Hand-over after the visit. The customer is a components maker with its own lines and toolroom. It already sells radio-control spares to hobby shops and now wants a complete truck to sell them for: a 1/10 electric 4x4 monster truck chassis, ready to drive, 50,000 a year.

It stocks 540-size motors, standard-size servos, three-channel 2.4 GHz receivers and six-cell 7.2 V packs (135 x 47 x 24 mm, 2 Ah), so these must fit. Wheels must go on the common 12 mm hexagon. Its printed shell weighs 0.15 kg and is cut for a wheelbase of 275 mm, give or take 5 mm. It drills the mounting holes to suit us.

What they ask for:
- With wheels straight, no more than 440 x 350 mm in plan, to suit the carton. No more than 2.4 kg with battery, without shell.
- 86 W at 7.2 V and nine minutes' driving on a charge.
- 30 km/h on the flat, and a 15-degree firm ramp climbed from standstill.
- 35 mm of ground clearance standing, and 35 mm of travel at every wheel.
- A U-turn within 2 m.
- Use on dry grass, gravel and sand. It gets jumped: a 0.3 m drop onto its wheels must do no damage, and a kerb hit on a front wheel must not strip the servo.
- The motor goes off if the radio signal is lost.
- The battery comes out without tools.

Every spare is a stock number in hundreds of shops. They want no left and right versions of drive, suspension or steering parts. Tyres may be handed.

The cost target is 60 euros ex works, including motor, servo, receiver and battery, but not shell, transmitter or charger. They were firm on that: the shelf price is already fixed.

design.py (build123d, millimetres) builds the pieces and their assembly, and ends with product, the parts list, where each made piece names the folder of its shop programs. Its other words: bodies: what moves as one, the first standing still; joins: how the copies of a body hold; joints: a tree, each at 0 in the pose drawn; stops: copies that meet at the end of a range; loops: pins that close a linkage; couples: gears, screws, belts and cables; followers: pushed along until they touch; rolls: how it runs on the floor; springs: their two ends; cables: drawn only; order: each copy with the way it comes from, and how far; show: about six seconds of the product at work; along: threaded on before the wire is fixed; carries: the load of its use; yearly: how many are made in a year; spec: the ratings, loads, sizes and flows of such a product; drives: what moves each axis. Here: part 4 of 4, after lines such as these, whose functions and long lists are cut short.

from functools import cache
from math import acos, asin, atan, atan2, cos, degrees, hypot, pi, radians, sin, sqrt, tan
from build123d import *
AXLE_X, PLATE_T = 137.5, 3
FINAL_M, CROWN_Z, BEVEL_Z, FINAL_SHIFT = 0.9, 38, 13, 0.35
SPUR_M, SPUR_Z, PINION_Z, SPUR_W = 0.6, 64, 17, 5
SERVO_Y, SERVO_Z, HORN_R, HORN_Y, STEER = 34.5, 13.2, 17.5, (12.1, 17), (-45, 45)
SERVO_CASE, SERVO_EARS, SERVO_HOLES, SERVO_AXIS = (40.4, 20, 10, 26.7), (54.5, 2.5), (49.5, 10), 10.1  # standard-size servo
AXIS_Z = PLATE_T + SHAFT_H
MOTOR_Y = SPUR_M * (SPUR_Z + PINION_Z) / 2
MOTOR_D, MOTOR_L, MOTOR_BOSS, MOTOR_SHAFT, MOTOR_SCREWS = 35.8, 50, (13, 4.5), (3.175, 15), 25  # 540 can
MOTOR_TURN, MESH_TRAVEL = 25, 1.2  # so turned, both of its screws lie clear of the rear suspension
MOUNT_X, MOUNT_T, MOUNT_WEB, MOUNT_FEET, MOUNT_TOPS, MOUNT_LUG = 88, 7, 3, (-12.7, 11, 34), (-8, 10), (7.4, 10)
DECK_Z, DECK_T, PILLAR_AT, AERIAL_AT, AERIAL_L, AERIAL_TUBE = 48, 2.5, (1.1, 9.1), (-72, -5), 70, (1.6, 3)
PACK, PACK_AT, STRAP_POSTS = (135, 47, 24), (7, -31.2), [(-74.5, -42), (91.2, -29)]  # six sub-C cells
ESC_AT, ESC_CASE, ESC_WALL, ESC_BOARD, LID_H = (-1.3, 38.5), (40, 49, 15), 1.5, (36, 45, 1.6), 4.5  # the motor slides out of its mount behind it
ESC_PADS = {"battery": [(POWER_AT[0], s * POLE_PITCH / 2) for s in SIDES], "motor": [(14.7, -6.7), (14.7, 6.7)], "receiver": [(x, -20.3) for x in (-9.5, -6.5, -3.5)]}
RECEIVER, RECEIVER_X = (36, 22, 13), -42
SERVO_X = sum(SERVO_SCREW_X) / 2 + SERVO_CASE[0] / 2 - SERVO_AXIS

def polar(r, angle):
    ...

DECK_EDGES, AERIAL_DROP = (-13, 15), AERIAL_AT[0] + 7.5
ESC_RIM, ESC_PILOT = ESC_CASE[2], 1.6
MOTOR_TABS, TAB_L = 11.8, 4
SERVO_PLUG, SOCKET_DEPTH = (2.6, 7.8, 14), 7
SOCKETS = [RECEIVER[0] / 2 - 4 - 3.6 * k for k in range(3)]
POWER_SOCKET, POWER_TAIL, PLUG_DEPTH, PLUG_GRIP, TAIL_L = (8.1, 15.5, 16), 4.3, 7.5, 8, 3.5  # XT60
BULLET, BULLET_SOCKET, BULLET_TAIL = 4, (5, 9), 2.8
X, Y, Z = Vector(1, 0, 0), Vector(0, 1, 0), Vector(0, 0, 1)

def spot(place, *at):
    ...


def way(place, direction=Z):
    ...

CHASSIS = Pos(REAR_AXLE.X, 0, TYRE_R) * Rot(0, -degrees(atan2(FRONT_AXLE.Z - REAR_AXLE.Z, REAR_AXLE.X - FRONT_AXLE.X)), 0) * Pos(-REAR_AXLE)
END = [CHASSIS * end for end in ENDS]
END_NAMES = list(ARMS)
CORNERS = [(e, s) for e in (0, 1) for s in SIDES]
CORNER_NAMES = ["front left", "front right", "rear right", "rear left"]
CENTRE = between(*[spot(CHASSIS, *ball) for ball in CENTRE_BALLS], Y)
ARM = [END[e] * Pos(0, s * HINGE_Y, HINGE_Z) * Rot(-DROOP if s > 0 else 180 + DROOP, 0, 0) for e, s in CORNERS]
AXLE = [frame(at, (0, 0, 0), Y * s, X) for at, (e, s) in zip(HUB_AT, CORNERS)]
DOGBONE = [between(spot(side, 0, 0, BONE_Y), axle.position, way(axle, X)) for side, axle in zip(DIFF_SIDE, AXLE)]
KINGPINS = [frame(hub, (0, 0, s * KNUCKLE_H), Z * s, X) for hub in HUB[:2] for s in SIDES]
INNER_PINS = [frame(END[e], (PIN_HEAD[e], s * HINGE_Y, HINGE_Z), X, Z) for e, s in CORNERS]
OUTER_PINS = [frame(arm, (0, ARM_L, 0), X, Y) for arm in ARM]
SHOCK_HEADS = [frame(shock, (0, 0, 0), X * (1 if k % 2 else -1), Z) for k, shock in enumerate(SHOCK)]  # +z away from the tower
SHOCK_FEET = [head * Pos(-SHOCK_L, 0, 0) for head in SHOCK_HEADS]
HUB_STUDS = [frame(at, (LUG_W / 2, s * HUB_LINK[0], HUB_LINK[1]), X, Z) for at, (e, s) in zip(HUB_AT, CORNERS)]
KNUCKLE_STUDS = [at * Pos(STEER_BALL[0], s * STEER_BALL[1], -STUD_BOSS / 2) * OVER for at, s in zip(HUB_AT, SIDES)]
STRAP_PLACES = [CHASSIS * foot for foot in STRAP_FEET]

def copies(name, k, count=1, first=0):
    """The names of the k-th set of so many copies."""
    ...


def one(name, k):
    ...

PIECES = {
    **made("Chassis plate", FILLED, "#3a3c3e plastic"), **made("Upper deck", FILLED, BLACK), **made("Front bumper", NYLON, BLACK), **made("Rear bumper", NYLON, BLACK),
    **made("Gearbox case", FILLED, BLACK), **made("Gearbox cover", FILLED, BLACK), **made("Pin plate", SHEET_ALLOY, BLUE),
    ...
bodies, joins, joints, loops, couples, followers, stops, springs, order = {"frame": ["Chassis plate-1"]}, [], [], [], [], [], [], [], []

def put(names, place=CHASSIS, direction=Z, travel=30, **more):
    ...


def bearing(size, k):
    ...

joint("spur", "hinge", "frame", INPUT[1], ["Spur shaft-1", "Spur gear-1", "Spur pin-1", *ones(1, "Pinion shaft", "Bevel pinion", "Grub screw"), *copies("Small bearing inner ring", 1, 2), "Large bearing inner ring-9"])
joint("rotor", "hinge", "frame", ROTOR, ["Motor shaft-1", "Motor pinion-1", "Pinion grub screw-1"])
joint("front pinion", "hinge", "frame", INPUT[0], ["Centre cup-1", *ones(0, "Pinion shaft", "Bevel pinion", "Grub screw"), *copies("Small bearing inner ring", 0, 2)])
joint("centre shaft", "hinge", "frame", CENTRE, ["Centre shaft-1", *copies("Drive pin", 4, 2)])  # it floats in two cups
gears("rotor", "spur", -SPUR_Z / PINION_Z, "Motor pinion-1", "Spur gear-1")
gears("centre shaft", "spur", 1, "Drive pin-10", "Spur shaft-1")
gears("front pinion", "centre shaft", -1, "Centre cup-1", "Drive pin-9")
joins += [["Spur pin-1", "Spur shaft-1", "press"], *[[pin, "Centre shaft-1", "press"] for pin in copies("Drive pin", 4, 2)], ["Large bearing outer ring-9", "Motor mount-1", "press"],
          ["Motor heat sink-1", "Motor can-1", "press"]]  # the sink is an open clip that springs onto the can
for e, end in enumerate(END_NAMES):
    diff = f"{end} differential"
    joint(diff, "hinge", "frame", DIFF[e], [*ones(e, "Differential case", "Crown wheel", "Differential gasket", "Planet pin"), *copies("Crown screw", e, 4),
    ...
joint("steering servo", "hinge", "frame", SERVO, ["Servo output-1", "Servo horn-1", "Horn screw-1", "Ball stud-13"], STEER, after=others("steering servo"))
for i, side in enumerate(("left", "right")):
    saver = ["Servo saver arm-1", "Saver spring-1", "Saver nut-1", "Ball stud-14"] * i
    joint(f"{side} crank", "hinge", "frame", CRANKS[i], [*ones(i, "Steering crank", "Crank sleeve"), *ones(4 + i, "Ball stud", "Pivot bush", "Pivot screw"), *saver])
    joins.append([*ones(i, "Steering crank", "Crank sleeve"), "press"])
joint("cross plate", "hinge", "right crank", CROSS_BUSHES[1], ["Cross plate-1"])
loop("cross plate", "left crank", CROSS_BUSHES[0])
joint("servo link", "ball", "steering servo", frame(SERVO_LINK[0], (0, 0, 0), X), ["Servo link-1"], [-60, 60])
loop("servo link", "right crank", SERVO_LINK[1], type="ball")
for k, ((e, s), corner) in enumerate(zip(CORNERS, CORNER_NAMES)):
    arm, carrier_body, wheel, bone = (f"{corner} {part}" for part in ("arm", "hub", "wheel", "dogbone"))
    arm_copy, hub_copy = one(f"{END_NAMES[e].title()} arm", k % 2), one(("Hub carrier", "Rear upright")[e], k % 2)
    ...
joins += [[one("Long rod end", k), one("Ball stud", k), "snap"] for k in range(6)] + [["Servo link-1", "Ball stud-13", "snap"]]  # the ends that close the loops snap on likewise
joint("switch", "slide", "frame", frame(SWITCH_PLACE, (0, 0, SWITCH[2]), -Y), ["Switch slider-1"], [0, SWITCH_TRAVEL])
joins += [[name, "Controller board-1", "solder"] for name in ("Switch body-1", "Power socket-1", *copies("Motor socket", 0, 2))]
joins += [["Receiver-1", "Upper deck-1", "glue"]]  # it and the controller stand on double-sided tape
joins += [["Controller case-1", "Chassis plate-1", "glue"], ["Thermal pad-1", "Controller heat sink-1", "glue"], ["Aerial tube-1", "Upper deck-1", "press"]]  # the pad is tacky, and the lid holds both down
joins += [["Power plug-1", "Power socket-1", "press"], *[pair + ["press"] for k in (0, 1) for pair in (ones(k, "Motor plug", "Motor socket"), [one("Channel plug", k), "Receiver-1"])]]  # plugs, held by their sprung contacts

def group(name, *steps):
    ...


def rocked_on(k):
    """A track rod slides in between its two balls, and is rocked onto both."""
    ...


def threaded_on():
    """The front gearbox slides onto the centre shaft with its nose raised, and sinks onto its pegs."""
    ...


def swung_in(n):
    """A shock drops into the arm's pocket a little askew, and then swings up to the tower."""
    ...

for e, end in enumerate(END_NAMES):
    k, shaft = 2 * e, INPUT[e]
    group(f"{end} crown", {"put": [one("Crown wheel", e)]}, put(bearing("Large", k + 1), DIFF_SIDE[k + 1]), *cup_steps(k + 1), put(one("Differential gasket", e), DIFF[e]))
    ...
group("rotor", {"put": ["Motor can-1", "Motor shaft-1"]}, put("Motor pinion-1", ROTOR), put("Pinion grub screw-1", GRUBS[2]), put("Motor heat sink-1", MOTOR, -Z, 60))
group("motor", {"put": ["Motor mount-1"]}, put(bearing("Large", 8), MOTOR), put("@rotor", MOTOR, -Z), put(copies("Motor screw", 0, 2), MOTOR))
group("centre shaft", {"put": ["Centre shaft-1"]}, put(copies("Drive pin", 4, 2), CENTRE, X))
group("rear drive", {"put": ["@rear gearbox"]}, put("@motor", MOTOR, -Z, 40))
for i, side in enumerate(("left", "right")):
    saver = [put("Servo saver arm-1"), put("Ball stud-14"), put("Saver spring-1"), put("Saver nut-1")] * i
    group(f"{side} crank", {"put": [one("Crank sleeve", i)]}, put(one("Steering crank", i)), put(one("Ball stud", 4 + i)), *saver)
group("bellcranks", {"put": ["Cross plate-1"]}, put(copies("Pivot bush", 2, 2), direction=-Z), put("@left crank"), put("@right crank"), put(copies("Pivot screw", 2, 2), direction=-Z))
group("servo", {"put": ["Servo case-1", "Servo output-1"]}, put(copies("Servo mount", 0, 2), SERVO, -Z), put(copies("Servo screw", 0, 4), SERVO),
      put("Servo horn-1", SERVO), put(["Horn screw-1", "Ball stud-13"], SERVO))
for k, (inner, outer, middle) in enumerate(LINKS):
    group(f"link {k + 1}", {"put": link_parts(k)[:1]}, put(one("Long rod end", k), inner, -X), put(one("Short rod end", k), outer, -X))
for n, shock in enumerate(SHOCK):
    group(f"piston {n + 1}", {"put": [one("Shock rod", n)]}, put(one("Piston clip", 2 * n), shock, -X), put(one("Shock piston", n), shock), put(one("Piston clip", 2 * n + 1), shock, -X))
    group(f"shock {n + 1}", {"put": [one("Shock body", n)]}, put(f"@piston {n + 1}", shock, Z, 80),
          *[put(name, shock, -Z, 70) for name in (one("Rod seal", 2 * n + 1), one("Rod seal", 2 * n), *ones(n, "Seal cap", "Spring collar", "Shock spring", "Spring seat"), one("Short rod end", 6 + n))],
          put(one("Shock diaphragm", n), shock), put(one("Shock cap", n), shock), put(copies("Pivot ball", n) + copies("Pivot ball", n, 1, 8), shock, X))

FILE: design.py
for k, ((e, s), corner) in enumerate(zip(CORNERS, CORNER_NAMES)):
    axle = AXLE[k]
    group(f"{corner} dogbone", {"put": [one("Dogbone", k)]}, put(copies("Drive pin", k, 2), DOGBONE[k], X))
    running = [put(bearing("Large", 4 + k), axle, -Z), put(bearing("Small", 4 + k), axle), put(one("Stub axle", k), axle, -Z, 40), put(one("Axle shim", k), axle), put(one("Axle pin", k), axle, Y), put(one("Wheel hexagon", k), axle)]
    if e:
        group(f"{corner} hub", {"put": [one("Rear upright", k - 2)]}, *running, put(one("Ball stud", 6 + k), HUB_STUDS[k]))
    else:
        group(f"{corner} knuckle", {"put": [one("Knuckle", k)]}, *running, put(one("Ball stud", 10 + k), KNUCKLE_STUDS[k]))
        group(f"{corner} hub", {"put": [one("Hub carrier", k)]}, put(one("Ball stud", 6 + k), HUB_STUDS[k]), put(f"@{corner} knuckle", axle),
              *[put(one(name, n), KINGPINS[n]) for n in (2 * k, 2 * k + 1) for name in ("Pivot bush", "Pivot screw")])
    group(f"{corner} tyre", {"put": [one(("Mirrored tyre", "Tyre")[k % 2], k // 2)]}, put(one("Tyre insert", k), axle, Z, 60))
    group(f"{corner} wheel", {"put": [one("Rim", k)]}, put(f"@{corner} tyre", axle, Z, 60))
group("board", {"put": ["Controller board-1"]}, put(["Power socket-1", *copies("Motor socket", 0, 2)]), put(["Switch body-1", "Switch slider-1"]))
group("controller", {"put": ["Controller case-1"]}, *[put(name) for name in ("@board", "Thermal pad-1", "Controller heat sink-1", "Controller lid-1")], put(copies("Lid screw", 0, 2)))
group("deck", {"put": ["Upper deck-1"]}, put(["Receiver-1", "Aerial tube-1"]))

# Each unit drops into its pegs, pockets or rims, and is screwed from below before the next one comes
order += [{"put": ["Chassis plate-1"]}, put(copies("Steering post", 0, 2)), put(copies("Chassis machine screw", 0, 2), direction=-Z), put("@bellcranks", travel=45),
          put("Pin plate-2"), put("@rear drive", travel=60), put(copies("Chassis screw", 1, 4) + copies("Chassis machine screw", 0, 3, 2), direction=-Z),
          put("Gear guard-1", travel=50), put("Chassis screw-14", direction=-Z),
          {"put": ["@centre shaft"], "path": [way(CENTRE, -Z) * 9, way(CHASSIS) * 60]}, threaded_on(), put(copies("Chassis screw", 0, 4), END[0], -Z), put("Pin plate-1", END[0]),
          put("@servo"), put(copies("Chassis screw", 0, 2, 8), direction=-Z), put("Servo link-1", CHASSIS, Y + Z),
          put(copies("Strap post", 0, 2)), put(copies("Chassis screw", 0, 2, 10), direction=-Z), put("@controller", travel=45), put(copies("Motor plug", 0, 2), travel=10)]
for e, end in enumerate(END_NAMES):
    order += [put(f"@{end} tower", END[e], X), put(copies("Pan screw", e, 2, 4), END[e], X)]
for k, ((e, s), corner) in enumerate(zip(CORNERS, CORNER_NAMES)):
    order += [put(one(f"{END_NAMES[e].title()} arm", k % 2), ARM[k], Y), put(one("Hinge pin", k), INNER_PINS[k], Z, 55), put(one("Hinge clip", k), END[e], Z, 10),
              put(f"@{corner} dogbone", AXLE[k]), put(f"@{corner} hub", AXLE[k]), put(one("Hub pin", k), OUTER_PINS[k]), put(f"@link {k + 1}", END[e], X, 8)]
    if e == 0:
        order.append(rocked_on(4 + k))
    for n in (2 * k, 2 * k + 1):
        order += [swung_in(n), put(one("Shock foot screw", n), SHOCK_FEET[n], Z, 20), put(one("Shock screw", n), SHOCK_HEADS[n])]
    order += [put(f"@{corner} wheel", AXLE[k], Z, 60), put(one("Wheel nut", k), AXLE[k])]
for e, end in enumerate(END_NAMES):
    order += [put(f"{end.title()} bumper-1", END[e], X), put(copies("Bumper screw", e, 2), END[e], -Z), put(one("Pan screw", 14 + e), END[e], X, 50)]
order += [put("@deck", travel=50), put("Chassis screw-13", direction=-Z), put("Pan screw-13", END[0]), put(["Pan screw-14", *copies("Deck screw", 0, 4)]), put(copies("Channel plug", 0, 2)),
          {"put": ["Battery pack-1"], "path": [way(CHASSIS) * 11, way(CHASSIS, -Y) * 60]}, {"put": ["Battery strap-1"], "path": [way(CHASSIS) * 8, way(CHASSIS, -Y) * 60]},
          *[put(one("Strap clip", i), STRAP_PLACES[i], -X, 12) for i in (0, 1)], put("Power plug-1", travel=14)]


# Wiring
def wire(d, colour, *points):
    """A lead through places on the chassis, each with its direction."""
    return {"d": d, "finish": f"{colour} rubber", "through": [["frame", spot(CHASSIS, *at), way(CHASSIS, Vector(toward).normalized())] for at, toward in points]}


def over_pad(lead, k, height, toward=Z):
    """A lead's place over its pad on the controller's board."""
    return (ESC_AT[0] + ESC_PADS[lead][k][0], ESC_AT[1] + ESC_PADS[lead][k][1], PLATE_T + ESC_RIM + height), toward


def on_tab(s, rise=0):
    """A lead's place on the upper edge of a motor tab, or over it."""
    (y, z), (edge_y, edge_z) = polar(s * MOTOR_TABS, MOTOR_TURN), polar(1.8, MOTOR_TURN + 90)
    return (MOUNT_X - MOTOR_L - TAB_L + 1.5, MOTOR_Y + y + edge_y, AXIS_Z + z + edge_z + rise), -Z


DECK_Y, DECK_FACE, POWER_D, SIGNAL_D = sum(DECK_EDGES) / 2, DECK_Z + DECK_T, 3, 1.1
PACK_END, PACK_Z = PACK_AT[0] + PACK[0] / 2, PLATE_T + PACK[2] / 2
POWER_TOP, BULLET_TOP = POWER_SOCKET[2] + PLUG_GRIP, BULLET_SOCKET[1] + PLUG_GRIP
PLUG_TOPS = [(RECEIVER_X + x, DECK_Y, DECK_FACE + RECEIVER[2] - SOCKET_DEPTH + SERVO_PLUG[2]) for x in SOCKETS]
SERVO_BACK = SERVO_X + SERVO_AXIS

# Rails. 7.2 V: from the pack, with its breaker, through the keyed connector on the controller, 12 A running and up to 60 A stalled, in 16 AWG silicone wire.
# 5 V, 1 A: from the controller's step-down converter, which the switch enables and which drops 0.1 V when fully on, to its microcontroller, the receiver and the servo.
# Motor: a bridge of four MOSFETs with gate drivers on the controller, two leads with bullet plugs. The controller reads a shunt, a thermistor at the bridge and the pack's voltage:
# it allows the stall current for half a second, then 20 A (1.9 W in the bridge), folds back to 15 A over half a minute to spare the motor, cuts the current back to keep the pack over 5.2 V, and stops at 80 C.
# Servo, with its own potentiometer: channel 1, three cores. Throttle: channel 2, three cores. With the switch off or the signal lost, all four MOSFETs are shut off.
cables = [
    *[wire(POWER_D, colour, ((PACK_END, y, PACK_Z), X), ((x, y, PACK_Z + x - PACK_END), Z), ((x, y, 42), Z), ((x - 18, y + 16, 60), (-1, 1, 0)), ((4, ESC_AT[1] + side - 8, 60), (-1, 0.7, 0)),
           over_pad("battery", k, POWER_TOP + 3, -Z), over_pad("battery", k, POWER_TOP, -Z))
      for k, (colour, x, y, side) in enumerate(zip(("red", "black"), (88, 84), (-44, -47.5), (4, -4)))],
    wire(POWER_D, "yellow", over_pad("motor", 0, BULLET_TOP), ((23.5, 23.5, 45.5), (1.15, -1, 0)), on_tab(-1, 12), on_tab(-1)),
    wire(POWER_D, "blue", over_pad("motor", 1, BULLET_TOP), ((24.5, 39.7, 46.5), (2, -1, 0)), on_tab(1, 4), on_tab(1)),
    *[wire(SIGNAL_D, colour, over_pad("receiver", k, 0), over_pad("receiver", k, 10), ((-19 + 1.2 * k, 20, 60), (-0.2, -0.1, 1)), ((-22 + 1.2 * k, 9, 80), (-0.5, -1, 0.3)), (Vector(PLUG_TOPS[0]) + Y * 2.5 * (k - 1), -Z))
      for k, colour in enumerate(("white", "red", "black"))],
    *[wire(SIGNAL_D, colour, ((SERVO_BACK, 10.5 + 1.2 * k, 10), X), ((-24, 11.5 + 1.2 * k, 20), (0, 0.2, 1)), ((-33 + 1.2 * k, 20, 48), (-0.2, 0.1, 1)), ((-38 + 1.2 * k, 19, 68), Z), ((-37 + 1.2 * k, 9, 79), (0.4, -1, 0.1)),
           (Vector(PLUG_TOPS[1]) + Y * 2.5 * (k - 1), -Z)) for k, colour in enumerate(("orange", "red", "brown"))],
    wire(0.9, "grey", *[((x, AERIAL_AT[1], z), toward) for x, z, toward in ((RECEIVER_X - RECEIVER[0] / 2, 57, -X), (AERIAL_DROP, 52.5, -Z), (AERIAL_DROP, 47, -Z), ((AERIAL_DROP + AERIAL_AT[0]) / 2, 43.2, -X),
                                                                            (AERIAL_AT[0], 47, Z), (AERIAL_AT[0], DECK_Z + AERIAL_L, Z))]),
]


def scene(seconds, turns, steer=0, front=0, rear=0):
    lifts = (front, front, rear, rear)
    return {"move": {"spur": round(turns * WHEEL_TURN), "steering servo": steer, **{f"{corner} arm": lift for corner, lift in zip(CORNER_NAMES, lifts)}}, "seconds": seconds}


MOTOR_RPM, MOTOR_RATED, MOTOR_STALL = 20000, 0.03, 0.2  # N m
WHEEL_TURN = 360 * CROWN_Z / BEVEL_Z  # of the spur
product = {
    "name": "4x4 RC monster truck chassis, 1/10 scale",
    "yearly": 50000,
    "pieces": PIECES, "bodies": bodies, "joins": joins, "joints": joints, "loops": loops, "couples": couples, "followers": followers, "stops": stops,
    "cables": cables, "springs": springs, "order": order,
    "drives": [{"joint": "spur", "by": ["Motor can-1", "Motor shaft-1"], "rated": MOTOR_RATED * SPUR_Z / PINION_Z, "peak": MOTOR_STALL * SPUR_Z / PINION_Z, "speed": 6 * MOTOR_RPM * PINION_Z / SPUR_Z},
               {"joint": "steering servo", "by": ["Servo case-1", "Servo output-1"], "rated": 0.13, "peak": 0.4, "speed": 315}],
    "rolls": {"along": [-1, 0, 0], "wheels": [[f"{corner} wheel", one(("Mirrored tyre", "Tyre")[k % 2], k // 2)] for k, corner in enumerate(CORNER_NAMES)], "driven_by": "rear right wheel"},
    "show": [scene(1.1, 0.962), scene(0.5, 0.986, STEER[1], 2), scene(0.8, 1.014, STEER[0], 2), scene(0.4, 1.038),
             scene(0.7, 1.485), scene(0.6, 1.495, front=26), scene(0.7, 1.505, rear=26), scene(0.5, 1.515), scene(0.7, 2)],
    "carries": [{"on": copies("Body post", 0, 4), "newtons": 1.5}],  # its shell
    "spec": {"size": [400, 310, None], "grams": 2150, "volts": 7.2, "watts": 86, "run_hours": 0.15},
}
